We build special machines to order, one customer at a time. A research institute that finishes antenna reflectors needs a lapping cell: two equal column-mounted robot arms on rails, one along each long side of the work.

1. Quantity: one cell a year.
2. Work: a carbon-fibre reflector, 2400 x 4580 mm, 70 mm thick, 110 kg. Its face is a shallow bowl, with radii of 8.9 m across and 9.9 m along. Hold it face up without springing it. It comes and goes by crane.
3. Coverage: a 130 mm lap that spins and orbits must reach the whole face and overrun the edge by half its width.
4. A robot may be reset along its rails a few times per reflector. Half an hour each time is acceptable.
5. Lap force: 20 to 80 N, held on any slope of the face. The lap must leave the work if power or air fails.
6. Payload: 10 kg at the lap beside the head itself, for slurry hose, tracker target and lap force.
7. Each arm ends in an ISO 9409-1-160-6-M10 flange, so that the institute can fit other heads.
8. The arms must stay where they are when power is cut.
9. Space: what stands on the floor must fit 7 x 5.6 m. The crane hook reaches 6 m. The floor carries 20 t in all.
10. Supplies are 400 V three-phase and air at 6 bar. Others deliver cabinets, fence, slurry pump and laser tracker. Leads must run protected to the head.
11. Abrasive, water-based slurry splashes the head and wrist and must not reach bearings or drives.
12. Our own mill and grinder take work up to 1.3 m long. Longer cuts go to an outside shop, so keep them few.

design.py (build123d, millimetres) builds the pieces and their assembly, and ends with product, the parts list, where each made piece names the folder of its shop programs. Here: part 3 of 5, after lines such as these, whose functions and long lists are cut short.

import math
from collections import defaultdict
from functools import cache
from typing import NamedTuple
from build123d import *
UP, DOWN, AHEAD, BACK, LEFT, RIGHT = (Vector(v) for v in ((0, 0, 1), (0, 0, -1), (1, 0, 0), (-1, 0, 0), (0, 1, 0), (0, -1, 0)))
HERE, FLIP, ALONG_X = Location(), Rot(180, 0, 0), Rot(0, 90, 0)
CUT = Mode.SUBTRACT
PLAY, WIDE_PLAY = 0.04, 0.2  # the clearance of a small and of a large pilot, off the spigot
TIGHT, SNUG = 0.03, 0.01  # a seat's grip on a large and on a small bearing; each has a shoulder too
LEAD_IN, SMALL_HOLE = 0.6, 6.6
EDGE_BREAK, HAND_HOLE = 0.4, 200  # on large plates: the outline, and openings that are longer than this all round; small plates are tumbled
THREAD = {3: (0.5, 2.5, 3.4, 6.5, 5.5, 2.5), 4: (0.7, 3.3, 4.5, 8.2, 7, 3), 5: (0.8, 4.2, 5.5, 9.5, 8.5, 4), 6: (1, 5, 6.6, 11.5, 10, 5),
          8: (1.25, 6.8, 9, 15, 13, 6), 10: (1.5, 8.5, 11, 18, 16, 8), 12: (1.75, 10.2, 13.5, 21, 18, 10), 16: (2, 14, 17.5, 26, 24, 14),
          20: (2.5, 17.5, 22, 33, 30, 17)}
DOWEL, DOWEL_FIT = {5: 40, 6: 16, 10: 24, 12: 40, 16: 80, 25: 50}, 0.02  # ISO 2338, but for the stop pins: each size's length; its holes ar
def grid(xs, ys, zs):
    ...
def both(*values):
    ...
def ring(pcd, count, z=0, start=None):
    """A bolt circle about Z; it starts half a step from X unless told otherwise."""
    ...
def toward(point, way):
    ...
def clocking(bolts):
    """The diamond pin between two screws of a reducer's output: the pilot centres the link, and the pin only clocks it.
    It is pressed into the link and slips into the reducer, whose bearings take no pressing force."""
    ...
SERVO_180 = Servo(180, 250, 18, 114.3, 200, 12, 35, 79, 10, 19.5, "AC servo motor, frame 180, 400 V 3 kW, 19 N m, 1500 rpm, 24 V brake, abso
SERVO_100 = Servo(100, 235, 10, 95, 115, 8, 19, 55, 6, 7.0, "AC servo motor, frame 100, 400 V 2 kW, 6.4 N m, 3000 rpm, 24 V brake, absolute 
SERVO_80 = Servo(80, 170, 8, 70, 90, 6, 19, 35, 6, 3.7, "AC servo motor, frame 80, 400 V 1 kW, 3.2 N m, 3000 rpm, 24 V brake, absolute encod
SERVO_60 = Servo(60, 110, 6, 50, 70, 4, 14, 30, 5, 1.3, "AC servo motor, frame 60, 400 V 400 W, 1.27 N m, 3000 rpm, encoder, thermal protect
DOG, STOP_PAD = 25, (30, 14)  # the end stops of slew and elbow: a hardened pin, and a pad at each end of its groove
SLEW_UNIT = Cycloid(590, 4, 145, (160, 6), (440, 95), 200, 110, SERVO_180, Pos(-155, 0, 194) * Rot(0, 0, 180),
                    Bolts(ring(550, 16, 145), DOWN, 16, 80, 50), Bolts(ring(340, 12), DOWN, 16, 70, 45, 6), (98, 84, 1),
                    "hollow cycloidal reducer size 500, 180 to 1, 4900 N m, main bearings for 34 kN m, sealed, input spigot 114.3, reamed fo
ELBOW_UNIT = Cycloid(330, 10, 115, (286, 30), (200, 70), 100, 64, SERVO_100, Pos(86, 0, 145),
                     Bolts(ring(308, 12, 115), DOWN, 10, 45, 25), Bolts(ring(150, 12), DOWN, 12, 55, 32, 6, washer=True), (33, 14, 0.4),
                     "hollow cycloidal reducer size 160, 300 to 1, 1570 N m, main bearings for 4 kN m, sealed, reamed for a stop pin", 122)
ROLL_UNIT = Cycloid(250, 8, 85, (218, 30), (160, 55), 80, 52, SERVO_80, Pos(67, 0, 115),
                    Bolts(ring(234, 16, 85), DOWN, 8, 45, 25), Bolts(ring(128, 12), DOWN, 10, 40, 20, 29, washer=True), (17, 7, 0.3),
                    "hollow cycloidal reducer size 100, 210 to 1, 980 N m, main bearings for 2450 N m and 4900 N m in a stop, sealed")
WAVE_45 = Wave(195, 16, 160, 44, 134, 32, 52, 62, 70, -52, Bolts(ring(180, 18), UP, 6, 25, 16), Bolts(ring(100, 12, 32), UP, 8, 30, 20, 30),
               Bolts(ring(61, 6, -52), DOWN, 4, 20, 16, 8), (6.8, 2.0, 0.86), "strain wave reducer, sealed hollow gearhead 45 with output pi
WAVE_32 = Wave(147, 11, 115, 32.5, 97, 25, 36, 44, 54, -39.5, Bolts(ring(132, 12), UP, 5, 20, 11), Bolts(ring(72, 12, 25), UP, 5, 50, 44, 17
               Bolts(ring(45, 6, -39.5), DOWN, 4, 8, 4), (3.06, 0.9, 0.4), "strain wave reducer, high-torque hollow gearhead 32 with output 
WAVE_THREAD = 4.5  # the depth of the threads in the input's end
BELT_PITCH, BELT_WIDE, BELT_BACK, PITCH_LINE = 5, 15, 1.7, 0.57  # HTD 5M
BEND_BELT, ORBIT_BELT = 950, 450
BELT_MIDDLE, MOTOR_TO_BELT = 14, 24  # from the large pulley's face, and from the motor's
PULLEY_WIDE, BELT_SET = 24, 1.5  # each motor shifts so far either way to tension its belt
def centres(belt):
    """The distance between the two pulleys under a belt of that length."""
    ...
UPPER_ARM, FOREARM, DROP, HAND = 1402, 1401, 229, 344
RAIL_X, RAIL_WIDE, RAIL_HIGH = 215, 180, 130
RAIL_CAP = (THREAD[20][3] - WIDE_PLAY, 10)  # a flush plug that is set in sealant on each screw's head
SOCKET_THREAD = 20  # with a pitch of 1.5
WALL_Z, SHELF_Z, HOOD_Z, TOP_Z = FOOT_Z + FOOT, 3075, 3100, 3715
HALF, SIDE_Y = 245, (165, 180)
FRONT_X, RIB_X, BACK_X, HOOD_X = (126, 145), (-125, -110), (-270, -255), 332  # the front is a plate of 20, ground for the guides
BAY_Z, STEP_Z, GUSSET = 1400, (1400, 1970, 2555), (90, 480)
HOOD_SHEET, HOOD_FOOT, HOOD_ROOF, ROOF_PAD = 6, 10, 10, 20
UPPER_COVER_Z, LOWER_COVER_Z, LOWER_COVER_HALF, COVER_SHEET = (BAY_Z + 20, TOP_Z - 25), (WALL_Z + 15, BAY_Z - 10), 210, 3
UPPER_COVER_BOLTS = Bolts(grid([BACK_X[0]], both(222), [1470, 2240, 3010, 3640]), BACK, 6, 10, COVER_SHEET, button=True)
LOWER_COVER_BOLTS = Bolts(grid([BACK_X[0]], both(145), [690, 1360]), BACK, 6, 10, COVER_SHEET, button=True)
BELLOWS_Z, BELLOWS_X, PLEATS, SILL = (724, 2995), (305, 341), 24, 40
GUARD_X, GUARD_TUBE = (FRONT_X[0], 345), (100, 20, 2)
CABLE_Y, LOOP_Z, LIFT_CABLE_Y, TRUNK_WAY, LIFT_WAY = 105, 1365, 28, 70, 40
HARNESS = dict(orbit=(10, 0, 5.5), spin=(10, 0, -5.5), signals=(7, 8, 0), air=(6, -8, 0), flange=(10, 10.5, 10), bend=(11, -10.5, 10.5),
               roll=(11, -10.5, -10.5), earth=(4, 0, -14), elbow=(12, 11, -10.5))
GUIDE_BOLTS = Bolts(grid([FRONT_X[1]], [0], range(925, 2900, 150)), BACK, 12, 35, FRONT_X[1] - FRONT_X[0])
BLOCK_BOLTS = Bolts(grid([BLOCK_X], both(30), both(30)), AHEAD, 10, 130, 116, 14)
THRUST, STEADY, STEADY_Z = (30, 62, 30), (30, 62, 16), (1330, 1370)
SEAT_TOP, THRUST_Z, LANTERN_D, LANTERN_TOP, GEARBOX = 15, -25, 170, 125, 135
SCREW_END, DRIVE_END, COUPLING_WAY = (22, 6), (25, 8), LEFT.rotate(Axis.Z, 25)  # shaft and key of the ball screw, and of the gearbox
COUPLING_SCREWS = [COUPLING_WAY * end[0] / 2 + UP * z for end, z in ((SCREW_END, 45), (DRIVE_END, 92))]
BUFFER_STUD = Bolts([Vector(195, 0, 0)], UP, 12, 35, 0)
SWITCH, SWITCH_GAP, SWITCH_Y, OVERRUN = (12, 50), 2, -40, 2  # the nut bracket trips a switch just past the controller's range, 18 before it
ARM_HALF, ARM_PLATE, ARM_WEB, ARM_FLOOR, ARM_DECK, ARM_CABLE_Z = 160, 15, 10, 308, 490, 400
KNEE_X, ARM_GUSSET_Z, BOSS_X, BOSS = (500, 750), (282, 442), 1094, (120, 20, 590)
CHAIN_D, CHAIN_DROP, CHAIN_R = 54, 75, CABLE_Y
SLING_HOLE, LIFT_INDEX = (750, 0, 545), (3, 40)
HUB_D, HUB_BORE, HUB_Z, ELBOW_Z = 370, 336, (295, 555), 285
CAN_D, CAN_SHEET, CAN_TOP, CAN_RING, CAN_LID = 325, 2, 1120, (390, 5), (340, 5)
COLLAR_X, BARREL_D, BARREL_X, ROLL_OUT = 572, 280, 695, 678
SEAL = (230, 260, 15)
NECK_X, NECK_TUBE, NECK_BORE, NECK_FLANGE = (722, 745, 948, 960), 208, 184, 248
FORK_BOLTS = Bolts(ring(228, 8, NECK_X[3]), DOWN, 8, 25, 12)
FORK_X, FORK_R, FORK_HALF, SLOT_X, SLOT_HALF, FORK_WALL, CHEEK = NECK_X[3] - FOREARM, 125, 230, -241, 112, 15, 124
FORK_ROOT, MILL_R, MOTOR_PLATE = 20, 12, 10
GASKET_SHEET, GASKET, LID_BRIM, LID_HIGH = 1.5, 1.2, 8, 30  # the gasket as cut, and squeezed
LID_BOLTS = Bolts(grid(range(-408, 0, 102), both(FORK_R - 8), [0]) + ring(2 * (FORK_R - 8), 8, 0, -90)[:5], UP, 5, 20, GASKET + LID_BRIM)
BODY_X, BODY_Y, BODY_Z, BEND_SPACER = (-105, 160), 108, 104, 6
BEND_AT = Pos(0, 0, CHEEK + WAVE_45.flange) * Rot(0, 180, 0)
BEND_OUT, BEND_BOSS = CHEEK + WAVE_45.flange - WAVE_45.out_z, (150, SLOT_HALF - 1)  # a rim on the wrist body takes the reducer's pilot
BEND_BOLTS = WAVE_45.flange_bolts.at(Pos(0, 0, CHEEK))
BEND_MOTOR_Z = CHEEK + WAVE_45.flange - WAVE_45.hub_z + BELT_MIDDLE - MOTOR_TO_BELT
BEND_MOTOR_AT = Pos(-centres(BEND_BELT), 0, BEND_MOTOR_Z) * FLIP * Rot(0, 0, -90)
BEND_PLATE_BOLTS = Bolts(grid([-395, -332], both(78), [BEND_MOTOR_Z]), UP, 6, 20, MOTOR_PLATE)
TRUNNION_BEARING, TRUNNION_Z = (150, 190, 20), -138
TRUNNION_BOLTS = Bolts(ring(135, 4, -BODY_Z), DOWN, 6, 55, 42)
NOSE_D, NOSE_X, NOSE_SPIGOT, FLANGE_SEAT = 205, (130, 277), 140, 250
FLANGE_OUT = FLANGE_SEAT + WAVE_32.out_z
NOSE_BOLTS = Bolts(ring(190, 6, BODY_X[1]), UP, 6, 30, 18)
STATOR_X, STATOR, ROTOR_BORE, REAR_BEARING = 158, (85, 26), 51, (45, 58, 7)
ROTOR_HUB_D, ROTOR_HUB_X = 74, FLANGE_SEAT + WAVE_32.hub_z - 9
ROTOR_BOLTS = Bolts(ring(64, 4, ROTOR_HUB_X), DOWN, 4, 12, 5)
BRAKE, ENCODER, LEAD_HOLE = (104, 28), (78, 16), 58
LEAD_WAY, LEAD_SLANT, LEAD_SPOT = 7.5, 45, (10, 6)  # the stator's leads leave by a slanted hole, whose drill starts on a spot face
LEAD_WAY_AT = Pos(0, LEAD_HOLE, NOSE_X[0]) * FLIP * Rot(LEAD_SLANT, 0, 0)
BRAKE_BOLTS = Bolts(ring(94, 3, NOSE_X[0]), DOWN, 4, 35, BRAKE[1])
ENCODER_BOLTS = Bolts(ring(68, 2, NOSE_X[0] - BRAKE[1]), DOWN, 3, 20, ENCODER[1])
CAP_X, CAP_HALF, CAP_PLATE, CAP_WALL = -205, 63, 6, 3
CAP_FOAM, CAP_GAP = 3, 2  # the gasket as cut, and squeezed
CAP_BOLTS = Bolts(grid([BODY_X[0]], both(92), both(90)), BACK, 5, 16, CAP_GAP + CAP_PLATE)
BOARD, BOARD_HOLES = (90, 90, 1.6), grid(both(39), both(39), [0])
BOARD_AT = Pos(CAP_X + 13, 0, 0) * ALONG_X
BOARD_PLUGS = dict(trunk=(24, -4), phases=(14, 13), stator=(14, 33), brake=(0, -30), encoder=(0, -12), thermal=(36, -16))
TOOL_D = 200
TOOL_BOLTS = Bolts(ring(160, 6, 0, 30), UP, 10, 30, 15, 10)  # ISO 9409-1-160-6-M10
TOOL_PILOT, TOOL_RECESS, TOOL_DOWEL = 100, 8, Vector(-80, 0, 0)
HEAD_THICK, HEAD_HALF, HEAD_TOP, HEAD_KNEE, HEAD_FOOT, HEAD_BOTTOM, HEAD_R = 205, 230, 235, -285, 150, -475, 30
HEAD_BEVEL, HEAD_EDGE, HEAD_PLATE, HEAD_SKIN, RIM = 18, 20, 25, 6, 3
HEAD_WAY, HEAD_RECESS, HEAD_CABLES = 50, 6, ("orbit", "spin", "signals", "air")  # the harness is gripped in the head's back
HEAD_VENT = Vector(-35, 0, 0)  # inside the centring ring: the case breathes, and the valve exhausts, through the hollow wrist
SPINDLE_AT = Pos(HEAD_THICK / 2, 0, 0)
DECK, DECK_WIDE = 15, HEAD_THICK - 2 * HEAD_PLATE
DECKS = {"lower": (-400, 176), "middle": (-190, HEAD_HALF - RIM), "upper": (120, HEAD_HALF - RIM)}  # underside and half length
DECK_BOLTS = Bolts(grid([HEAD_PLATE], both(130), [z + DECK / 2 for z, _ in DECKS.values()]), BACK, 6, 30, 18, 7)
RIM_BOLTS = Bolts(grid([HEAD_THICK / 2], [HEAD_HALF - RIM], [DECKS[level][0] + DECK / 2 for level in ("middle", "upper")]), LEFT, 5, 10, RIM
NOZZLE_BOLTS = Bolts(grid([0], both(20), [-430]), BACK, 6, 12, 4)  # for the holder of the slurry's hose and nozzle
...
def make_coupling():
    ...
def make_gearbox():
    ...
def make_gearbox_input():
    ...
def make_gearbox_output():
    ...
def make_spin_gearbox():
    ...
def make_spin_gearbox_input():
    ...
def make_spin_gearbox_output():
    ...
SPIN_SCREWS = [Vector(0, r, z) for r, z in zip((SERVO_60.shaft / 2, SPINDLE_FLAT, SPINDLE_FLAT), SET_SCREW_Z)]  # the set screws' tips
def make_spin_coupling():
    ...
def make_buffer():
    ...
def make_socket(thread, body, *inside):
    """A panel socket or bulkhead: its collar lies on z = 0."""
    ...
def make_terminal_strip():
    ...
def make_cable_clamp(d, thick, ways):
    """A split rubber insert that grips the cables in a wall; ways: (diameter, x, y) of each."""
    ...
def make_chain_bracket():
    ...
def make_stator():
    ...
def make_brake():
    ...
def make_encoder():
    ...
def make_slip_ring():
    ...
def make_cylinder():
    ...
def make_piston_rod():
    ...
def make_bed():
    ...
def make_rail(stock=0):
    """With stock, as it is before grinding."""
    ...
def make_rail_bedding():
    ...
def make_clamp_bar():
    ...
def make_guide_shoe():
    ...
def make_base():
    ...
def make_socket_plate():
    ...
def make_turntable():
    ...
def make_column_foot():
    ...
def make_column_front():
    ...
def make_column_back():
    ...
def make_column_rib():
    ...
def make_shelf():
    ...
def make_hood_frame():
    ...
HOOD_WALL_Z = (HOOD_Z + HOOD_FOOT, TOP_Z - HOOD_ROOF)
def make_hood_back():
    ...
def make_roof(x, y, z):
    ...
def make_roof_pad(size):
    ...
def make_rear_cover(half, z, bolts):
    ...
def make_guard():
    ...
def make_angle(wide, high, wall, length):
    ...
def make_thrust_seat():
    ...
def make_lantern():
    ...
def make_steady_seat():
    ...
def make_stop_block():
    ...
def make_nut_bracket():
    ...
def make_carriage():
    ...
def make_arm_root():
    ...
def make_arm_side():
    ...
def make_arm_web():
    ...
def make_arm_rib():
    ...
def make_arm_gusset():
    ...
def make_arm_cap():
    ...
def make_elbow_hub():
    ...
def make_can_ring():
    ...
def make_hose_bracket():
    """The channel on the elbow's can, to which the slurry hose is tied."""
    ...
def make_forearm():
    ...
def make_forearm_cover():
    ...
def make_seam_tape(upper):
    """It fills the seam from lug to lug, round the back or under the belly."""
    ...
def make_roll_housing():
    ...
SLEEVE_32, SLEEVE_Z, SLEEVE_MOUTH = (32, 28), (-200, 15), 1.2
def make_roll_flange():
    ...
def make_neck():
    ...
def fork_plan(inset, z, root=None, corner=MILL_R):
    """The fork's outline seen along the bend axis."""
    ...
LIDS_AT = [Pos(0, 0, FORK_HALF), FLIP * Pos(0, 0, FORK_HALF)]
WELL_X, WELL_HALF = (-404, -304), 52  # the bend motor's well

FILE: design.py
@cache
def make_fork():
    root = Plane.YZ.offset(FORK_X)
    with BuildPart() as fork:
        extrude(fork_plan(0, 0, corner=0), amount=FORK_HALF, both=True)
        extrude(window((SLOT_X, 200), SLOT_HALF, Plane.XZ), amount=FORK_R, both=True, mode=CUT)
        extrude(fork_plan(FORK_WALL, BEND_MOTOR_Z, FORK_ROOT), amount=FORK_HALF, dir=UP, mode=CUT)  # belt room
        extrude(fork_plan(FORK_WALL, CHEEK, 123), amount=FORK_HALF, dir=UP, mode=CUT)
        extrude(fork_plan(FORK_WALL, TRUNNION_Z, FORK_ROOT), amount=FORK_HALF, dir=DOWN, mode=CUT)  # cable room
        extrude(window(WELL_X, WELL_HALF, Plane.XY), amount=FORK_HALF, both=True, mode=CUT)
        extrude(window(WELL_HALF + 6, 74, root), amount=WELL_X[1] - FORK_X + 1, dir=AHEAD, mode=CUT)
        bore(NECK_BORE + 10, FORK_X, FORK_X + 5, [ALONG_X])
        bore(WAVE_45.body, 0, CHEEK)
        bore(TRUNNION_BEARING[1] - TIGHT, TRUNNION_Z, TRUNNION_Z + TRUNNION_BEARING[2])
        bore(TRUNNION_BEARING[1] - 10, TRUNNION_Z, 0)
        tapped(FORK_BOLTS.at(Pos(-FOREARM, 0, 0) * ALONG_X))
        tapped(BEND_BOLTS, CHEEK - SLOT_HALF)
        tapped(BEND_PLATE_BOLTS)
        for place in LIDS_AT:
            tapped(LID_BOLTS.at(place))
        zero_hole("fork")
    return fork.part


LID_INSET, LID_BEVEL = 16, 8


@cache
def make_fork_cover():
    with BuildPart() as cover:
        extrude(fork_plan(LID_INSET, GASKET), amount=LID_HIGH, dir=UP)
        chamfer(cover.edges().group_by(Axis.Z)[-1], LID_BEVEL)
        extrude(fork_plan(0, GASKET), amount=LID_BRIM, dir=UP)
        extrude(fork_plan(LID_INSET + 8, GASKET), amount=LID_HIGH - 6, dir=UP, mode=CUT)
        clearance(LID_BOLTS)
    return cover.part


@cache
def make_fork_gasket():
    with BuildPart() as gasket:
        extrude(fork_plan(0, 0), amount=GASKET_SHEET, dir=UP)
        extrude(fork_plan(FORK_WALL, 0, FORK_ROOT), amount=GASKET_SHEET, dir=UP, mode=CUT)
        clearance(LID_BOLTS)
    return gasket.part


@cache
def make_bend_motor_plate():
    with BuildPart() as plate:
        extrude(window((-410, -314), 95, Plane.XY.offset(BEND_MOTOR_Z), 6), amount=MOTOR_PLATE, dir=UP)
        bore(SERVO_80.pilot, -MOTOR_PLATE, 0, [BEND_MOTOR_AT])
        tapped(SERVO_80.bolts(16).at(BEND_MOTOR_AT), MOTOR_PLATE)
        slotted(BEND_PLATE_BOLTS)
    return plate.part


BODY_ROOM = (94, 85, 40)  # half width, half height and corner


@cache
def make_wrist_body():
    with BuildPart() as body:
        block(BODY_X, BODY_Y, BODY_Z)
        extrude(window(*BODY_ROOM[:2], Plane.YZ.offset(BODY_X[0]), BODY_ROOM[2]), amount=40, dir=AHEAD, mode=CUT)
        bore(2 * BODY_ROOM[1], *BODY_X, [ALONG_X])
        bore(120, -BODY_Z, 0)
        rod(BEND_BOSS[0], BODY_Z, BEND_BOSS[1])
        bore(WAVE_45.out_d, BEND_OUT, BEND_BOSS[1])
        clearance(WAVE_45.out_bolts.at(BEND_AT))
        pressed(clocking(WAVE_45.out_bolts).at(BEND_AT))
        zero_hole("wrist")
        tapped(TRUNNION_BOLTS)
        tapped(NOSE_BOLTS.at(ALONG_X))
        tapped(CAP_BOLTS)
    return body.part


@cache
def make_bend_spacer():
    with BuildPart() as plate:  # it fills the gap between the wrist body and the fork, round the reducer's seat
        extrude(window(102, 102, Plane.XY.offset(BODY_Z), 6), amount=BEND_SPACER, dir=UP)
        bore(BEND_BOSS[0] + 0.6, BODY_Z, BEND_BOSS[1])
    return plate.part


@cache
def make_trunnion():
    with BuildPart() as trunnion:  # it slides into its bearing with room to spare, and retaining compound sets where the reducer puts it
        revolve(stepped(TRUNNION_Z - 8, [(162, TRUNNION_Z - 1), (TRUNNION_BEARING[0] - PLAY, -BODY_Z), (120 - WIDE_PLAY, 6 - BODY_Z)], [(100, 0)]), Axis.Z)
        clearance(TRUNNION_BOLTS)
    return trunnion.part


@cache
def make_wrist_cap():
    face, high = Plane.YZ.offset(BODY_X[0] - CAP_GAP), BODY_X[0] - CAP_GAP - CAP_X
    with BuildPart() as cap:
        extrude(window(CAP_HALF, CAP_HALF, face, 10), amount=high, dir=BACK)
        fillet(cap.edges().group_by(Axis.X)[0], 4)
        extrude(window(BODY_Y - 6, BODY_Z - 6, face, 8), amount=CAP_PLATE, dir=BACK)
        extrude(window(CAP_HALF - CAP_WALL, CAP_HALF - CAP_WALL, face, 7), amount=high - CAP_WALL, dir=BACK, mode=CUT)
        rod(12, 0, CAP_GAP, CAP_BOLTS.seats())  # stops for the gasket's squeeze
        posts = [BOARD_AT * Pos(p) for p in BOARD_HOLES]
        rod(7, -11, 0, posts)
        bore(2.3, -9.5, 0, posts)
        clearance(CAP_BOLTS)
    return cap.part


@cache
def make_cap_gasket():
    with BuildPart() as gasket:
        for out, mode in ((7, Mode.ADD), (0, CUT)):
            wide, high, corner = (size + out for size in BODY_ROOM)
            extrude(window(wide, high, Plane.YZ.offset(BODY_X[0]), corner), amount=CAP_FOAM, dir=BACK, mode=mode)
    return gasket.part


@cache
def make_wrist_board():
    with BuildPart() as board:
        extrude(window(BOARD[0] / 2, BOARD[1] / 2, Plane.XY, 0), amount=BOARD[2], dir=UP)
        bore(3.2, 0, BOARD[2], BOARD_HOLES)
        bore(3, 0, BOARD[2], [Vector(BOARD_PLUGS[use]) + (x, -3.2) for use in ("phases", "stator") for x in both(10.9)])  # the power plugs' pegs
    return board.part

@cache
def make_flange_housing():
    with BuildPart() as housing:
        revolve(stepped(NOSE_X[0], [(NOSE_SPIGOT, BODY_X[1] - 6), (2 * BODY_ROOM[1] - WIDE_PLAY, BODY_X[1]), (NOSE_D, BODY_X[1] + NOSE_BOLTS.grip), (176, 232), (166, 240), (176, NOSE_X[1])],
                        [(REAR_BEARING[1] - SNUG, NOSE_X[0] + REAR_BEARING[2]), (54, 146), (82, STATOR_X), (STATOR[0], 200), (WAVE_32.body, FLANGE_SEAT), (WAVE_32.od + 2, 0)]), Axis.Z)
        clearance(NOSE_BOLTS)
        tapped(WAVE_32.flange_bolts.at(Pos(0, 0, FLANGE_SEAT)))
        tapped(BRAKE_BOLTS)
        bore(LEAD_SPOT[0], *both(LEAD_SPOT[1]), [LEAD_WAY_AT])
        bore(LEAD_WAY, -30, 0, [LEAD_WAY_AT])
        tapped(EARTH_BOLT.at(EARTH_AT["wrist"]))
        zero_hole("nose")
    return housing.part


@cache
def make_rotor_hub():
    end = FLANGE_SEAT + WAVE_32.hub_z
    with BuildPart() as hub:  # between the reducer's input and the rotor shaft
        revolve(stepped(ROTOR_HUB_X, [(ROTOR_HUB_D - PLAY, end + 3)], [(WAVE_32.hub, end - WAVE_32.in_bolts.grip), (WAVE_32.bore - 1, end), (WAVE_32.hub, 0)]), Axis.Z)
        clearance(WAVE_32.in_bolts.at(Pos(0, 0, FLANGE_SEAT)))
        tapped(ROTOR_BOLTS, end + 3 - ROTOR_HUB_X)
    return hub.part


@cache
def make_rotor_shaft():
    with BuildPart() as shaft:
        revolve(stepped(84, [(REAR_BEARING[0] + SNUG, NOSE_X[0] + REAR_BEARING[2]), (48, STATOR_X - 2), (ROTOR_BORE - PLAY, STATOR_X + STATOR[1]),
                             (54, ROTOR_HUB_X - ROTOR_BOLTS.grip), (80, ROTOR_HUB_X + 3)], [(WAVE_32.bore, ROTOR_HUB_X), (ROTOR_HUB_D, 0)]), Axis.Z)
        clearance(ROTOR_BOLTS)
    return shaft.part


@cache
def make_tool_flange():
    face = Pos(0, 0, HAND)
    with BuildPart() as flange:
        revolve(stepped(FLANGE_OUT - 4, [(112, NOSE_X[1] + 3), (TOOL_D - 10, 305), (TOOL_D - 24, 315), (TOOL_D, HAND)],
                        [(WAVE_32.out_d, FLANGE_OUT), (SLEEVE_32[0] + 0.1, FLANGE_OUT + 15), (SLEEVE_32[1], HAND - TOOL_RECESS), (TOOL_PILOT, 0)]), Axis.Z)
        clearance(WAVE_32.out_bolts.at(Pos(0, 0, FLANGE_SEAT)))
        pressed(clocking(WAVE_32.out_bolts).at(Pos(0, 0, FLANGE_SEAT)))
        tapped(TOOL_BOLTS.at(face))
        bore(9.98, -14, 0, [face * Pos(TOOL_DOWEL)])
        zero_hole("tool")
    return flange.part


@cache
def make_flange_sleeve():
    with BuildPart() as sleeve:  # it keeps the cables off the spinning bore; both mouths are eased
        rod(SLEEVE_32[0], *SLEEVE_Z)
        bore(SLEEVE_32[1], *SLEEVE_Z)
        chamfer(sleeve.edges().filter_by(GeomType.CIRCLE).sort_by(SortBy.RADIUS)[:2], SLEEVE_MOUTH)
    return sleeve.part


# ================================================================ lapping head
HEAD_CORNERS = [(HEAD_HALF, HEAD_TOP), (HEAD_HALF, HEAD_KNEE), (HEAD_FOOT, HEAD_BOTTOM)]


def head_plan(inset, x):
    with BuildSketch(Plane.YZ.offset(x)) as plan:
        Polygon(*HEAD_CORNERS[::-1], *[(-y, z) for y, z in HEAD_CORNERS], align=None)
        if inset:
            offset(amount=-inset, kind=Kind.INTERSECTION)
        fillet(plan.vertices(), max(HEAD_R - inset, MILL_R))
    return plan.sketch


def head_pockets(boss):
    """The pockets that lighten a head plate between the decks' lands"""
    with BuildSketch(Plane.YZ.offset(HEAD_SKIN)) as pockets:
        lands = [z + DECK / 2 for z, _ in DECKS.values()]
        wide = HEAD_HALF - 26
        Polygon((-155, lands[0] + 14), (155, lands[0] + 14), (wide, HEAD_KNEE + 15), (wide, lands[1] - 14), (-wide, lands[1] - 14), (-wide, HEAD_KNEE + 15), align=None)
        for y, z in [((-wide, wide), (lands[2] + 14, HEAD_TOP - 26))] + [(y, (lands[1] + 14, lands[2] - 14)) for y in ([(-wide, -TOOL_D / 2), (TOOL_D / 2, wide)] if boss else [(-wide, wide)])]:
            with Locations((sum(y) / 2, sum(z) / 2)):
                Rectangle(y[1] - y[0], z[1] - z[0])
        fillet(pockets.vertices(), MILL_R)
    return pockets.sketch


@cache
def make_head_plate(mounted):
    with BuildPart() as plate:
        extrude(head_plan(0, 0), amount=HEAD_EDGE, dir=AHEAD)
        chamfer(plate.edges().group_by(Axis.X)[0], HEAD_BEVEL)
        extrude(head_plan(RIM + 0.4, HEAD_EDGE), amount=HEAD_PLATE - HEAD_EDGE, dir=AHEAD)
        extrude(head_pockets(mounted), amount=HEAD_PLATE, dir=AHEAD, mode=CUT)
        clearance(DECK_BOLTS)
        if mounted:
            clearance(TOOL_BOLTS.at(ALONG_X))
            bore(TOOL_PILOT, 0, HEAD_RECESS, [ALONG_X])
            bore(HEAD_WAY, 0, HEAD_PLATE, [ALONG_X])
            bore(SMALL_HOLE, 0, HEAD_PLATE, [ALONG_X * Pos(HEAD_VENT)])
            bore(10.02, 0, HEAD_PLATE, [ALONG_X * Pos(TOOL_DOWEL)])
            tapped(NOZZLE_BOLTS)
    return plate.part


@cache
def make_head_gasket():
    with BuildPart() as strip:  # in a plate's rebate, under the rim's edge
        extrude(head_plan(0.2, HEAD_EDGE), amount=HEAD_FOAM, dir=AHEAD)
        extrude(head_plan(RIM + 0.2, HEAD_EDGE), amount=HEAD_FOAM, dir=AHEAD, mode=CUT)
    return strip.part


@cache
def make_head_rim():
    with BuildPart() as rim:  # two of them are welded into a hoop
        extrude(head_plan(0, HEAD_EDGE + RIM_GAP), amount=HEAD_THICK - 2 * (HEAD_EDGE + RIM_GAP), dir=AHEAD)
        extrude(head_plan(RIM, HEAD_EDGE), amount=HEAD_THICK, dir=AHEAD, mode=CUT)
        block(300, (-300, 0), 600, CUT)
        bore(SPINDLE_HOLE, HEAD_BOTTOM, HEAD_BOTTOM + RIM, [SPINDLE_AT])
        clearance(RIM_BOLTS)
    return rim.part


# The head's works stand about the orbit's axis
@cache
def make_deck(which):
    z, half = DECKS[which]
    with BuildPart() as deck:
        block(DECK_WIDE / 2, half, (z, z + DECK))
        for bolts in (DECK_BOLTS,) if which == "lower" else (DECK_BOLTS, RIM_BOLTS):
            for angle in (0, 180):
                tapped(bolts._replace(points=[p for p in bolts.points if z < p.Z < z + DECK]).at(Rot(0, 0, angle) * SPINDLE_AT.inverse()))
        if which == "lower":
            bore(WIPER_PILOT, z, z + DECK)
            clearance(WIPER_BOLTS)
            bore(ROD_D + 0.03, z + DECK - 10, z + DECK, grid([0], ROD_Y, [0]))
        elif which == "middle":
            bore(120, z, z + DECK)
            bore(ROD_D + 0.03, z, z + 10, grid([0], ROD_Y, [0]))
            bore(14, -DECK, 0, [CYLINDER_AT])
            bore(SPRING[0] + 6, -DECK, 0, ANCHOR_STUDS.at(CYLINDER_AT).seats())
            bore(24, z, z + DECK, [Pos(39, centres(ORBIT_BELT), 0), Pos(-45, 85, 0)])
            bore(9, 0, DECK, SERVO_60.bolts(0).at(Pos(0, centres(ORBIT_BELT), z)).seats())  # key holes for the orbit motor's screws
            clearance(CYLINDER_BOLTS.at(CYLINDER_AT))
        else:
            tapped(VALVE_BOLTS.at(VALVE_AT), DECK)
            tapped(ANCHOR_STUDS.at(SPRING_TOP), DECK)
            tapped(STRIP_BOLTS.at(HEAD_STRIP_AT), DECK)
            tapped(EARTH_BOLT.at(EARTH_AT["head"]), DECK)
    return deck.part


@cache
def make_head_slide():
    low, high = SLIDE_Z
    with BuildPart() as slide:
        extrude(outline([(-20, -168), (20, -168), (68, -50), (68, 50), (42, 186), (-42, 186), (-68, 50), (-68, -50)], Plane.XY.offset(low), 10), amount=high - low, dir=UP)
        bore(QUILL_BEARING[1] - 6, low, high)
        for z in (low, high - QUILL_BEARING[2]):
            bore(QUILL_BEARING[1] - TIGHT, z, z + QUILL_BEARING[2])
        extrude(window(34, 34, Plane(ORBIT_MOTOR_AT), 11), amount=high - low, dir=UP, mode=CUT)
        bore(SERVO_60.pilot + 2 * BELT_SET, -10, 0, [ORBIT_MOTOR_AT])  # the motor shifts with its nut plate to tension the belt
        bore(BUSH[0] + PLAY, low, high, grid([0], ROD_Y, [0]))
        bore(THREAD[SERVO_60.m][2] + 2 * BELT_SET, -10, 0, SERVO_60.bolts(0).at(ORBIT_MOTOR_AT).seats())
        tapped(SLIP_BOLTS)
        clearance(CELL_BOLT.at(LOAD_CELL_AT))
    return slide.part


@cache
def make_nut_plate():
    size, hole, thick = NUT_PLATE
    with BuildPart() as plate:
        extrude(window(size / 2, size / 2, Plane.XY, 6), amount=thick, dir=DOWN)
        bore(hole, -thick, 0)
        tapped(SERVO_60.bolts(0), thick)
    return plate.part


@cache
def make_spring_yoke():
    with BuildPart() as yoke:
        extrude(window(YOKE[0] / 2, YOKE[1] / 2, Plane.XY, 6), amount=YOKE[2], dir=DOWN)
        clearance(CELL_STUD)
        tapped(ANCHOR_STUDS, YOKE[2])
    return yoke.part


@cache
def make_wiper_housing():
    """It hangs from the lower deck down to the case's floor, and holds the seal in which the shield turns and slides."""
    deck = DECKS["lower"][0]
    with BuildPart() as housing:
        revolve(stepped(WIPER_Z, [(WIPER_D, deck), (WIPER_PILOT - WIDE_PLAY, deck + 4)], [(WIPER[1], WIPER_Z + WIPER[2]), (SHIELD_D + 3, 0)]), Axis.Z)
        tapped(WIPER_BOLTS)
    return housing.part


@cache
def make_orbit_shield():
    """A drum that turns with the quill in the case's wiper, and carries the spindle off centre in two bearings behind a seal."""
    centre, (_, seat, wide) = [Pos(ECCENTRIC, 0, 0)], SPINDLE_BEARING
    with BuildPart() as shield:
        revolve(stepped(HEAD_BOTTOM, [(SHIELD_D, SHIELD_TOP)]), Axis.Z)
        bore(seat - 4, HEAD_BOTTOM, SHIELD_TOP, centre)
        bore(seat - SNUG, HEAD_BOTTOM, SPINDLE_SEATS[0] + wide, centre)
        bore(seat - SNUG, SPINDLE_SEATS[1], SHIELD_TOP, centre)
        bore(SPINDLE_SEAL[1], HEAD_BOTTOM, HEAD_BOTTOM + SPINDLE_SEAL[2], centre)
        clearance(QUILL_BOLTS.at(QUILL_PULLEY_AT))
        pressed(QUILL_PINS.at(QUILL_PULLEY_AT))
    return shield.part


@cache
def make_quill():
    with BuildPart() as quill:
        revolve(stepped(SLIDE_Z[0], [(QUILL_BEARING[0] + SNUG, SLIDE_Z[1] + SLIP_RING[1]), (108, QUILL_TOP)]), Axis.Z)
        bore(SPIN_COUPLING[0] + 3, SLIDE_Z[0], QUILL_TOP, [Pos(ECCENTRIC, 0, 0)])
        bore(SERVO_60.pilot, -4, 0, [SPIN_GEARBOX_AT])
        bore(9, 0, 60, [toward((ECCENTRIC, 0, SET_SCREW_Z[0]), LEFT)])  # key hole for the set screw
        bore(9, SLIDE_Z[1] + SLIP_RING[1], QUILL_TOP, [Pos(SLIP_LEAD_X, 0, 0)])  # the spin motor's lead
        tapped(SERVO_60.bolts(12).at(SPIN_GEARBOX_AT))
        tapped(QUILL_BOLTS.at(QUILL_PULLEY_AT))
        slipped(QUILL_PINS.at(QUILL_PULLEY_AT))
    return quill.part


@cache
def make_spindle():
    with BuildPart() as spindle:
        rod(SPINDLE_D - PLAY, *SPINDLE_Z)
        for z in SET_SCREW_Z[1:]:
            block(SPINDLE_D, (SPINDLE_FLAT, SPINDLE_D), (z - 6, z + 6), CUT)
    return spindle.part


@cache
def make_spindle_nose():
    with BuildPart() as nose:  # it bears on the thrust tube
        revolve(stepped(LAP_BOLT.points[0].Z, [(LAP_BALL[0] - DOWEL_FIT, LAP_PIVOT + LAP_BALL[2] / 2), (15, NOSE_FACE), (NOSE_CAP[0] - PLAY, NOSE_CAP[1])],
                        [(0, SPINDLE_Z[0] - 2), (SPINDLE_D, 0)], 0.4), Axis.Z)
        bore(6, 0, NOSE_CAP[0], [toward((0, 0, SET_SCREW_Z[2]), LEFT)])
        tapped(LAP_BOLT)
        pressed(LAP_PINS)
    return nose.part


@cache
def make_lap_disc():
    with BuildPart() as disc:
        revolve(stepped(LAP_Z - LAP_DISC, [(LAP_D, LAP_Z - 4), (60, LAP_BOSS)], [(LAP_BALL[1] - 3, LAP_BOSS - LAP_BALL[3]), (LAP_BALL[1] - TIGHT, 0)], 0.4), Axis.Z)
        slipped(LAP_PINS, PIN_PLAY)
    return disc.part


def make_lap_layer(z, thick):
    with BuildPart() as layer:
        rod(LAP_D, z, z + thick)
    return layer.part


# ================================================================ posts and whiffletree
@cache
def make_foot(size, thick):
    with BuildPart() as foot:
        extrude(window(size / 2, size / 2, Plane.XY), amount=thick, dir=UP)
        break_edges(foot)
        bore(18, 0, thick, grid(both(size / 2 - 28), both(size / 2 - 28), [0]) + [HERE])  # anchors, and the tube's vent
    return foot.part


@cache
def make_post_cap():
    with BuildPart() as cap:
        extrude(window(POST[0] / 2, POST[0] / 2, Plane.XY, 8), amount=POST_CAP, dir=UP)
        tapped(EDGE_BOLTS, POST_CAP)
    return cap.part


EDGE_STOP_AT = Pos(POST_OUT - EDGE_PAD[0] - WIDE_PLAY, 0, POST_CAP) * Rot(0, 0, 180)


@cache
def make_edge_stop():
    with BuildPart() as stop:
        add(make_angle(*EDGE_STOP))
        slotted(EDGE_BOLTS.at(EDGE_STOP_AT.inverse() * Pos(EDGE_SLOT / 2 - 1, 0, 0)), EDGE_SLOT + 2)
        tapped(EDGE_PAD_BOLTS, EDGE_STOP[2])
    return stop.part


EDGE_PAD_SECTION = [(x, EDGE_STOP[1] - below) for x, below in
                    ((0, 0), (EDGE_LEAD[0] - EDGE_PAD[0], 0), (-EDGE_PAD[0], EDGE_LEAD[1]), (-EDGE_PAD[0], EDGE_PAD[1]), (0, EDGE_PAD[1]))]


@cache
def make_edge_pad():
    with BuildPart() as pad:
        extrude(outline(EDGE_PAD_SECTION, Plane.XZ), amount=EDGE_STOP[3] / 2, both=True)
        clearance(EDGE_PAD_BOLTS)
    return pad.part


STAND_TOP = STAND_FOOT[1] + STAND_LONG
CAP_EDGE = Vector(STAND_CAP, PIVOT_Z - STAND_TOP - POST_CAP)
BEAM_TILT = round(math.degrees(math.acos(BEAM[2] / 2 / CAP_EDGE.length) - math.atan2(CAP_EDGE.X, CAP_EDGE.Y)), 2)  # unloaded, it lies on the cap's edge


@cache
def make_stand_cheek():
    with BuildPart() as cheek:
        extrude(outline([(-45, STAND_TOP + POST_CAP), (45, STAND_TOP + POST_CAP), (30, PIVOT_Z + 30), (-30, PIVOT_Z + 30)], Plane.XZ), amount=POST_CAP / 2, both=True)
        bore(BEAM_BUSH[0] - DOWEL_FIT, -POST_CAP, POST_CAP, [toward((0, 0, PIVOT_Z), LEFT)])
    return cheek.part


@cache
def make_beam():
    with BuildPart() as beam:
        with BuildSketch() as plan:
            Rectangle(2 * BEAM_NECK[0], BEAM[1])
            Rectangle(BEAM[0], BEAM_NECK[1])
            fillet([v for v in plan.vertices() if abs(v.X) < BEAM_ARM and abs(v.Y) < BEAM[1] / 2 - 1], 8)
        extrude(amount=BEAM_NECK[2] / 2, both=True)
        Box(2 * BEAM_NECK[0], *BEAM[1:])
        bore(BEAM_BUSH[1] - DOWEL_FIT, -BEAM[1], BEAM[1], [toward((0, 0, 0), LEFT)])
        bore(16, -BEAM[2], BEAM[2], grid(both(BEAM_ARM), [0], [0]))
    return beam.part


@cache
def make_tilt_stop():
    with BuildPart() as disc:  # the nut under the spherical bearing; the unloaded triangle lies on its rim
        rod(TILT_STOP[0], -ROCKER_GAP - TILT_STOP[1], -ROCKER_GAP)
        bore(16, -ROCKER_GAP - TILT_STOP[1], 0)
        pressed(ROCKER_PIN)
    return disc.part


@cache
def make_triangle():
    with BuildPart() as plate:
        with BuildSketch() as plan:
            RegularPolygon(TRIANGLE_R + 70, 3)
            fillet(plan.vertices(), 35)
            with PolarLocations(TRIANGLE_R / 2, 3):
                SlotOverall(140, 60, mode=CUT)
        extrude(amount=TRIANGLE)
        break_edges(plate)
        bore(16, 0, TRIANGLE, ring(2 * TRIANGLE_R, 3, 0, 0))
        bore(ROCKER_BALL[1] - 3, 0, TRIANGLE)
        bore(ROCKER_BALL[1] - TIGHT, 0, ROCKER_Z + ROCKER_BALL[3] / 2)
        slipped(ROCKER_PIN, PIN_PLAY)
    return plate.part


# ================================================================ the parts list
STEEL, C45, IRON, ALU, SHEET_ALU, CAST_ALU = "mild steel S235", "steel C45", "cast iron", "aluminium 6061-T6", "aluminium 5052-H32", "aluminium A356"
CYAN, LILAC, YELLOW, COPPER, WHITE, GREY = "#00e0e0 paint", "#c3c8e6 paint", "#f7f277 paint", "#c98250 paint", "#dcdcdc paint", "#8e8e8e paint"
BARE, BLACK = "aluminium", "blackened steel"
pieces, makers = {}, {}


def made(name, material, finish, maker, *sizes, **more):
    pieces[name] = {"folder": name.lower().replace(" ", "_"), "material": material, "finish": finish, **more}
    makers[name] = lambda: maker(*sizes)


def bought(name, text, kg, finish, maker, *sizes, material="steel", **more):
    pieces[name] = {"bought": text, "finish": finish, **({"material": material, "grams": round(1000 * kg)} if kg else {}), **more}
    makers[name] = lambda: maker(*sizes)
    return name


def threads(*patterns, depth=0):
    return [{"male": False, "d": b.m, "pitch": THREAD[b.m][0], "from": p, "to": p - b.way * (depth or b.depth)} for b in patterns for p in b.points]


def axial_thread(male, d, pitch, z0, z1):
    return [{"male": male, "d": d, "pitch": pitch, "from": [0, 0, z0], "to": [0, 0, z1]}]


def port_threads(ports):
    return [{"male": False, "d": PORT[0], "pitch": PORT[1], "from": port.position, "to": (port * Pos(0, 0, -PORT[2])).position} for port in ports]


def radial_thread(point, way, length):
    return {"male": False, "d": 6, "pitch": 1, "from": point + way * length, "to": point}


def bearing(name, text, kg, size, maker=make_race, outer_share=0.6):
    bought(name + " outer ring", text, outer_share * kg, "bright steel", maker, size, True, material="bearing steel")
    bought(name + " inner ring", text, (1 - outer_share) * kg, "bright steel", maker, size, False, material="bearing steel")


made("Bed", IRON, "#d9d2cc paint", make_bed)
made("Rail", C45, "#f5d778 paint", make_rail)  # the faces that the base slides on are left bare and oiled
made("Clamp bar", "structural steel S355", BLACK, make_clamp_bar)
made("Guide shoe", "phosphor bronze", "bronze", make_guide_shoe)
made("Base", IRON, LILAC, make_base)
made("Socket plate", STEEL, LILAC, make_socket_plate)
made("Turntable", STEEL, GREY, make_turntable)
made("Column foot", STEEL, CYAN, make_column_foot)
made("Column front", STEEL, CYAN, make_column_front)
made("Column back", STEEL, CYAN, make_column_back)
made("Column side", STEEL, CYAN, make_plate, (BACK_X[1], FRONT_X[0]), (SIDE_Y[1] - SIDE_Y[0]) / 2, (WALL_Z, SHELF_Z))
made("Column rib", STEEL, CYAN, make_column_rib)
made("Column step", STEEL, CYAN, make_plate, (BACK_X[1], RIB_X[0]), (HALF - SIDE_Y[1]) / 2, (-15, 0))
made("Column cheek", STEEL, CYAN, make_panel, (BACK_X[0] + 8, RIB_X[0]), 3, (WALL_Z, BAY_Z))
made("Shelf", STEEL, CYAN, make_shelf)
made("Hood frame", STEEL, CYAN, make_hood_frame)
made("Hood front", STEEL, CYAN, make_panel, (HOOD_X - HOOD_SHEET, HOOD_X), HALF, HOOD_WALL_Z)
made("Hood back", STEEL, CYAN, make_hood_back)
made("Hood side", STEEL, CYAN, make_plate, (BACK_X[0] + HOOD_SHEET, HOOD_X - HOOD_SHEET), HOOD_SHEET / 2, HOOD_WALL_Z)
made("Hood rib", STEEL, CYAN, make_panel, 6, (HALF - SIDE_Y[1]) / 2, HOOD_WALL_Z)
made("Hood roof", STEEL, CYAN, make_roof, (BACK_X[0], HOOD_X), HALF, (TOP_Z - HOOD_ROOF, TOP_Z))
made("Hood doubler", STEEL, CYAN, make_roof, (BACK_X[0] + 6, RIB_X[1]), HALF - 6, (TOP_Z, TOP_Z + HOOD_SHEET))
made("Front lifting pad", STEEL, CYAN, make_roof_pad, 100)
made("Rear lifting pad", STEEL, CYAN, make_roof_pad, 66)
made("Upper rear cover", STEEL, CYAN, make_rear_cover, HALF, UPPER_COVER_Z, UPPER_COVER_BOLTS)
made("Lower rear cover", STEEL, CYAN, make_rear_cover, LOWER_COVER_HALF, LOWER_COVER_Z, LOWER_COVER_BOLTS)
made("Guard", STEEL, CYAN, make_guard)
made("Guard tube", STEEL, CYAN, make_tube, *GUARD_TUBE, BELLOWS_Z[1] - BELLOWS_Z[0])
made("Sill", STEEL, CYAN, make_angle, SILL, SILL, 4, 2 * HALF)
made("Thrust seat", C45, CYAN, make_thrust_seat)
made("Lantern", ALU, BARE, make_lantern)
made("Steady seat", ALU, BARE, make_steady_seat)
made("Stop block", C45, BLACK, make_stop_block)
made("Nut bracket", ALU, BARE, make_nut_bracket)
made("Carriage", ALU, CYAN, make_carriage)
made("Lift index", ALU, "#1060e0 anodised aluminium", make_plate, (0, LIFT_INDEX[0]), LIFT_INDEX[1] / 2, LIFT_INDEX[1] / 2)
made("Arm root", ALU, LILAC, make_arm_root)
made("Arm side", ALU, LILAC, make_arm_side)
made("Arm web", ALU, LILAC, make_arm_web)
made("Arm rib", ALU, LILAC, make_arm_rib)
made("Arm gusset", ALU, LILAC, make_arm_gusset)
made("Arm cap", ALU, LILAC, make_arm_cap)
made("Hub rib", ALU, LILAC, make_plate, (BOSS_X + BOSS[0] / 2, UPPER_ARM - HUB_D / 2), ARM_PLATE / 2, (ARM_DECK + ARM_WEB, HUB_Z[1] - 2))
made("Arm boss", ALU, LILAC, make_ring, BOSS[0], BOSS[0] - 2 * BOSS[1], HUB_Z[0], BOSS[2], 0)
made("Elbow hub", ALU, LILAC, make_elbow_hub)
made("Can ring", SHEET_ALU, LILAC, make_can_ring)
made("Can shell", SHEET_ALU, LILAC, make_ring, CAN_D, CAN_D - 2 * CAN_SHEET, HUB_Z[1] + CAN_RING[1], CAN_TOP, 0)
made("Can lid", SHEET_ALU, LILAC, make_ring, CAN_LID[0], 0, CAN_TOP, CAN_TOP + CAN_LID[1], EDGE_BREAK)  # closed against slurry
made("Hose bracket", SHEET_ALU, LILAC, make_hose_bracket)
made("Forearm", CAST_ALU, YELLOW, make_forearm)
made("Forearm cover", CAST_ALU, YELLOW, make_forearm_cover)
made("Roll housing", ALU, YELLOW, make_roll_housing)
made("Roll flange", ALU, "light grey anodised aluminium", make_roll_flange)
made("Neck", ALU, WHITE, make_neck)
made("Fork", ALU, WHITE, make_fork)
made("Fork cover", ALU, "#a8a8a8 paint", make_fork_cover)
made("Fork gasket", "rubber NBR", "#1090c0 rubber", make_fork_gasket)
made("Bend motor plate", ALU, BARE, make_bend_motor_plate)
made("Wrist body", ALU, COPPER, make_wrist_body)
made("Bend spacer", ALU, "#10a0d8 anodised aluminium", make_bend_spacer)
made("Trunnion", ALU, BARE, make_trunnion)
made("Wrist cap", "PA12", COPPER, make_wrist_cap)
made("Cap gasket", "foam", "black foam", make_cap_gasket)
made("Wrist board", "FR4", "green", make_wrist_board)
made("Flange housing", ALU, COPPER, make_flange_housing)
made("Rotor hub", C45, "bright steel", make_rotor_hub)
made("Rotor shaft", C45, "bright steel", make_rotor_shaft)
made("Flange sleeve", ALU, BARE, make_flange_sleeve)
made("Tool flange", ALU, "black anodised aluminium", make_tool_flange)
made("Centring ring", ALU, BARE, make_ring, TOOL_PILOT - 2 * PLAY, TOOL_PILOT - 12, -TOOL_RECESS, 5.8, LEAD_IN)
made("Head back", ALU, YELLOW, make_head_plate, True)
made("Head cover", ALU, YELLOW, make_head_plate, False)
made("Head rim", SHEET_ALU, "#e6c56e paint", make_head_rim)
for level in DECKS:
    made(f"{level.capitalize()} deck", ALU, BARE, make_deck, level)
made("Guide rod", "hardened shaft steel", "bright steel", make_ring, ROD_D, 0, DECKS["lower"][0] + DECK - 8, DECKS["middle"][0] + 8, 0)
made("Head slide", ALU, BARE, make_head_slide)
made("Nut plate", STEEL, BLACK, make_nut_plate)
made("Quill", ALU, BARE, make_quill)
made("Spring yoke", STEEL, BLACK, make_spring_yoke)
made("Lifting spring", "spring steel", "zinc steel", make_ring, SPRING[0], SPRING[0] - 2 * SPRING[1], 0, SPRING_LONG, 0)
made("Wiper housing", ALU, BARE, make_wiper_housing)
made("Floor gasket", "foam", "black foam", make_ring, WIPER_D, SPINDLE_HOLE + 2, WIPER_Z - HEAD_FOAM, WIPER_Z, 0)
made("Orbit shield", ALU, "#e6c56e anodised aluminium", make_orbit_shield)

made("Thrust tube", "stainless steel 420", "stainless steel", make_ring, THRUST_TUBE[0], THRUST_TUBE[0] - 2 * THRUST_TUBE[1], NOSE_CAP[1], SPINDLE_SEATS[0], THRUST_TUBE[2])
made("Spindle", "stainless steel 304", "stainless steel", make_spindle)
made("Spindle nose", ALU, "#e6c56e anodised aluminium", make_spindle_nose)
made("Lap disc", ALU, "#e6c56e anodised aluminium", make_lap_disc)
made("Lap collar", "foam", "black foam", make_ring, *LAP_COLLAR[:2], NOSE_FACE - LAP_COLLAR[2], NOSE_FACE, 0)  # it keeps slurry from the ball
made("Lap foam", "foam", "black foam", make_lap_layer, LAP_FACE + LAP_PAD, LAP_FOAM)
made("Lap pad", "felt", "dark grey felt", make_lap_layer, LAP_FACE, LAP_PAD)
for kind, (long, _) in POSTS.items():
    made(kind, STEEL, "#a5a5a5 paint", make_tube, POST[0], *POST, long)
made("Post foot", STEEL, "#a5a5a5 paint", make_foot, *POST_FOOT)
made("Post cap", STEEL, "#a5a5a5 paint", make_post_cap)
made("Edge stop", ALU, BARE, make_edge_stop)
made("Edge pad", "acetal (POM)", "white plastic", make_edge_pad)
made("Stand", STEEL, "#a5a5a5 paint", make_tube, STAND[0], *STAND, STAND_LONG)
made("Stand foot", STEEL, "#505050 paint", make_foot, *STAND_FOOT)
made("Stand cap", STEEL, "#a5a5a5 paint", make_plate, STAND_CAP, STAND_CAP, (STAND_TOP, STAND_TOP + POST_CAP))
made("Stand cheek", STEEL, "#a5a5a5 paint", make_stand_cheek)
made("Beam", ALU, "#d9d2cc anodised aluminium", make_beam)
made("Tilt stop", STEEL, BLACK, make_tilt_stop)
made("Triangle", ALU, "#c3d0e6 anodised aluminium", make_triangle)

for kind, servo in (("Slew motor", SERVO_180), ("Arm motor", SERVO_100), ("Wrist motor", SERVO_80), ("Head motor", SERVO_60), ("Spin motor", SERVO_60)):
    bought(kind, servo.text, 0.75 * servo.kg, "black paint", make_servo, servo)
    bought(kind + " rotor", servo.text, 0.25 * servo.kg, "bright steel", make_servo_rotor, servo)
for kind, unit in (("Slew reducer", SLEW_UNIT), ("Elbow reducer", ELBOW_UNIT), ("Roll reducer", ROLL_UNIT)):
    bought(kind + " case", unit.text, unit.kg[0], "#484848 paint", make_cycloid_case, unit,
           threads=threads(unit.motor.bolts(25).at(unit.motor_at)) if unit is not SLEW_UNIT else [])
    bought(kind + " carrier", unit.text, unit.kg[1], "grey steel", make_cycloid_carrier, unit, threads=threads(unit.carrier_bolts))
    bought(kind + " input", unit.text, unit.kg[2], "bright steel", make_cycloid_input, unit)
for kind, unit in (("Bend reducer", WAVE_45), ("Flange reducer", WAVE_32)):
    bought(kind + " housing", unit.text, unit.kg[0], "grey steel", make_wave_housing, unit)
    bought(kind + " output", unit.text, unit.kg[1], "bright steel", make_wave_output, unit, threads=threads(unit.out_bolts))
    bought(kind + " input", unit.text, unit.kg[2], "bright steel", make_wave_input, unit, threads=threads(unit.in_bolts, depth=WAVE_THREAD))
GEARBOX_TEXT, BALL_SCREW_TEXT = "planetary gearbox 115, 3 to 1, 115 N m", "ball screw and nut 40 x 10, thread 1705 long, 52.9 kN"
GUIDE_TEXT, SLIP_TEXT = "profile rail and carriages 45, rail 2100 long, tapped to order from below, 77 kN", "through-bore slip ring, bore 80, 4 x 10 A 600 V and 8 screened signals"
CYLINDER_TEXT, BRAKE_TEXT = "low-friction compact air cylinder, bore 32, stroke 30, end cushions, rod with inside thread M8, stroke transmitter 24 V", "spring-applied hollow shaft brake 24 V 11 W, 4 N m, bore 45"
ENCODER_TEXT, SPIN_TEXT = "absolute hollow shaft encoder 5 V, 20 bit, multi-turn, bore 45", "planetary gearbox 60, 3 to 1, 16 N m"
bought("Lift gearbox", GEARBOX_TEXT, 5.7, "grey steel", make_gearbox, threads=threads(SERVO_100.bolts(25).at(Pos(0, 0, GEARBOX))))
bought("Lift gearbox input", GEARBOX_TEXT, 0.4, "bright steel", make_gearbox_input)
bought("Lift gearbox output", GEARBOX_TEXT, 0.4, "bright steel", make_gearbox_output)
bought("Spin gearbox", SPIN_TEXT, 0.7, "grey steel", make_spin_gearbox, threads=threads(SERVO_60.bolts(12).at(SPIN_INPUT_AT)))
bought("Spin gearbox input", SPIN_TEXT, 0.1, "bright steel", make_spin_gearbox_input)
bought("Spin gearbox output", SPIN_TEXT, 0.08, "bright steel", make_spin_gearbox_output)
bought("Spin coupling", "backlash-free jaw coupling 40, 14 to 25, 17 N m", 0.15, BARE, make_spin_coupling, material="aluminium",
       threads=[radial_thread(p, LEFT, SPIN_COUPLING[0] / 2 - p.Y) for p in SPIN_SCREWS[:2]])
bought("Ball screw", BALL_SCREW_TEXT, 15.5, "bright steel", make_ball_screw, threads=axial_thread(True, 30, 1.5, 28, THRUST_Z + THRUST[2] - 2))
bought("Ball nut", BALL_SCREW_TEXT, 1.5, "grey steel", make_ball_nut)
bought("Shaft nut", "slotted precision shaft nut M30 x 1.5 with locking pins", 0.14, BLACK, make_shaft_nut, threads=axial_thread(False, 30, 1.5, 0, 20))
bought("Coupling", "metal bellows coupling with keyed hubs, 22 to 25, 60 N m", 0.5, "stainless steel", make_coupling,
       threads=[radial_thread(p, COUPLING_WAY, 16) for p in COUPLING_SCREWS])
bought("Lift guide", GUIDE_TEXT, 22, "bright steel", make_guide_rail, threads=threads(GUIDE_BOLTS))
bought("Guide block", GUIDE_TEXT, 2.7, "grey steel", make_guide_block, threads=threads(BLOCK_BOLTS))
bearing("Thrust bearing", "paired angular contact ball screw bearings 30 x 62 x 30, 29 kN", 0.46, THRUST)
bearing("Steady bearing", "deep groove ball bearing 6206-2RS, 30 x 62 x 16", 0.2, STEADY)
bearing("Trunnion bearing", "thin section ball bearing 150 x 190 x 20, sealed", 1.15, TRUNNION_BEARING)
bearing("Rotor bearing", "thin section ball bearing 45 x 58 x 7, sealed", 0.04, REAR_BEARING)
bearing("Quill bearing", "thin section ball bearing 80 x 100 x 10, sealed, clearance C3", 0.15, QUILL_BEARING)  # both rings are pressed
bearing("Spindle bearing", "thin section ball bearing 25 x 37 x 7, sealed", 0.022, SPINDLE_BEARING)
bearing("Lap bearing", "spherical plain bearing 12 x 22 x 10, stainless, PTFE lined", 0.017, LAP_BALL, make_ball_ring, 0.45)
bearing("Rocker bearing", "spherical plain bearing 16 x 32 x 21, PTFE lined", 0.08, ROCKER_BALL, make_ball_ring, 0.33)
bought("Beam bush", "flanged composite bush 16 x 18 x 17, flange 24", 0.008, "bronze", make_beam_bush)
bought("Stop pad", "hard polyurethane bumper 30 x 14, 70 Shore D", 0.012, "black rubber", make_ring, STOP_PAD[0], 0, -STOP_PAD[1], 0, material="TPU")
bought("Rail bedding", "epoxy chocking resin for machine rails", 13, "#d9d2cc plastic", make_rail_bedding, material="resin")
bought("Rail cap", "brass plug for an M20 counterbore, 33 x 10", 0.07, "#f5d778 paint", make_ring, RAIL_CAP[0], 0, RAIL_HIGH - RAIL_CAP[1], RAIL_HIGH, 0, material="brass")
bought("Buffer", "elastomer end buffer 80 x 40 with stud M12, 31 kN", 0.3, "black rubber", make_buffer, material="rubber", threads=axial_thread(True, 12, 1.75, 0, -BUFFER_STUD.length))
bought("Limit switch", "inductive proximity switch M12 x 1, 24 V, 4 mm on all metals", 0.03, "nickel", make_ring, SWITCH[0], 0, -SWITCH[1], 0, threads=axial_thread(True, 12, 1, -SWITCH[1], 0))
for kind, text, kg, sizes in (("Socket", "keyed hybrid panel socket M23, 630 V 30 A", 0.08, (SOCKET_THREAD, 26, (0, 12), (21, 0))),
                              ("Signal socket", "panel socket M23 for signals, 12 poles, 160 V 8 A, keyed against hybrid plugs", 0.08, (SOCKET_THREAD, 26, (0, 15), (19, 0))),
                              ("Air inlet", "push-in bulkhead fitting for 6 mm hose", 0.07, (SOCKET_THREAD, 20, (6.1, 3), (4, 13), (6.1, 0)))):
    bought(kind, f"{text}, thread M{sizes[0]} x 1.5", kg, "nickel", make_socket, *sizes, threads=axial_thread(True, sizes[0], 1.5, 0, -14))
bought("Terminal strip", "pluggable terminal strip, 36 keyed and shrouded poles, 630 V 32 A", 0.2, "grey plastic", make_terminal_strip, material="PA6")
for kind, sizes in (("Arm", (TRUNK_WAY, 20, tuple(HARNESS.values()))), ("Shelf", (LIFT_WAY, 20, ((12, 0, 0),))),
                    ("Forearm", (ELBOW_UNIT.bore, 20, tuple(way for use, way in HARNESS.items() if use != "elbow"))),
                    ("Head", (HEAD_WAY, HEAD_PLATE - HEAD_RECESS, tuple(HARNESS[use] for use in HEAD_CABLES)))):
    bought(kind + " cable clamp", f"split cable grommet {sizes[0]} with strain relief, {len(sizes[2])}-way", sizes[0] ** 2 * sizes[1] * 0.8e-6, "black rubber", make_cable_clamp, *sizes, material="rubber")
bought("Chain bracket", f"end bracket with strain relief for round energy chain {CHAIN_D}", 0.11, "black plastic", make_chain_bracket, material="PA6")
bought("Bend pulley", f"timing pulley HTD 5M, 60 teeth, bored to order for a hub of {WAVE_45.hub}", 0.27, BARE, make_large_pulley, WAVE_45.in_bolts.at(Pos(0, 0, -WAVE_45.hub_z)), WAVE_45.hub,
       material="aluminium")
bought("Quill pulley", "timing pulley HTD 5M, 60 teeth, bored and reamed to order", 0.27, BARE, make_large_pulley, QUILL_BOLTS, material="aluminium")
for servo in (SERVO_80, SERVO_60):
    bought(f"Motor pulley {servo.shaft}", f"timing pulley HTD 5M, 30 teeth, keyed bore {servo.shaft}", 0.075, BARE, make_small_pulley, servo, material="aluminium",
           threads=[radial_thread(Vector(0, servo.shaft / 2, -MOTOR_TO_BELT), LEFT, 11)])
for kind, long in (("Bend belt", BEND_BELT), ("Orbit belt", ORBIT_BELT)):
    bought(kind, f"timing belt HTD 5M, {BELT_WIDE} wide, {long} long", long * 6e-5, "black rubber", make_belt, long, material="rubber")
bought("Seam tape", "self-adhesive EPDM foam tape 9 x 6", 0.007, "black foam", make_seam_tape, True, material="foam")
bought("Belly tape", "self-adhesive EPDM foam tape 9 x 6, 520 long", 0.004, "black foam", make_seam_tape, False, material="foam")
bought("Head gasket", "self-adhesive closed-cell EPDM foam strip 3 x 3", 0.004, "black foam", make_head_gasket, material="foam")
bought("Roll seal", "radial shaft seal 230 x 260 x 15, NBR", 0.25, "black rubber", make_seal, SEAL, BARREL_X - SEAL[2], material="rubber NBR")
bought("Shield wiper", "springless wiper seal 80 x 100 x 10, NBR with PTFE lip, for turning and sliding", 0.04, "black rubber", make_seal, WIPER, WIPER_Z, material="rubber NBR")
bought("Spindle seal", "radial shaft seal 28 x 40 x 7, NBR", 0.007, "black rubber", make_seal, SPINDLE_SEAL, HEAD_BOTTOM, material="rubber NBR")
STATOR_TEXT = "frameless torque motor 85 x 26, bore 51, wound for 400 V 1.5 A, 2.7 N m, 1600 rpm, thermal protector"
bought("Flange stator", STATOR_TEXT, 0.55, "copper", make_stator)
bought("Flange rotor", STATOR_TEXT, 0.15, "nickel", make_ring, 61.8, ROTOR_BORE, STATOR_X, STATOR_X + STATOR[1])
bought("Flange brake", BRAKE_TEXT, 0.9, BLACK, make_brake, threads=threads(ENCODER_BOLTS))
bought("Flange brake hub", BRAKE_TEXT, 0.12, "bright steel", make_ring, 54, REAR_BEARING[0] - TIGHT, NOSE_X[0] - BRAKE[1], NOSE_X[0] - 1)
bought("Flange encoder", ENCODER_TEXT, 0.1, "black plastic", make_encoder, material="aluminium")
bought("Flange encoder ring", ENCODER_TEXT, 0.05, "bright steel", make_ring, 54, REAR_BEARING[0] + PLAY, NOSE_X[0] - BRAKE[1] - ENCODER[1], NOSE_X[0] - BRAKE[1] - 1)
bought("Slip ring", SLIP_TEXT, 0.7, "black plastic", make_slip_ring, material="aluminium")
bought("Slip ring rotor", SLIP_TEXT, 0.2, "brass", make_ring, 89, QUILL_BEARING[0], SLIDE_Z[1], SLIDE_Z[1] + SLIP_RING[1], material="aluminium")
bought("Ball bush", "long linear ball bush 16 x 28 x 70, 1230 N", 0.145, "bright steel", make_ring, BUSH[0], ROD_D + 0.04, SLIDE_Z[0], SLIDE_Z[0] + BUSH[1])
bought("Air cylinder", CYLINDER_TEXT, 0.3, BARE, make_cylinder, material="aluminium", threads=threads(CYLINDER_BOLTS) + port_threads(CYLINDER_PORTS))
bought("Piston rod", CYLINDER_TEXT, 0.14, "chrome", make_piston_rod, threads=threads(CELL_STUD.at(CYLINDER_AT.inverse() * YOKE_AT)))
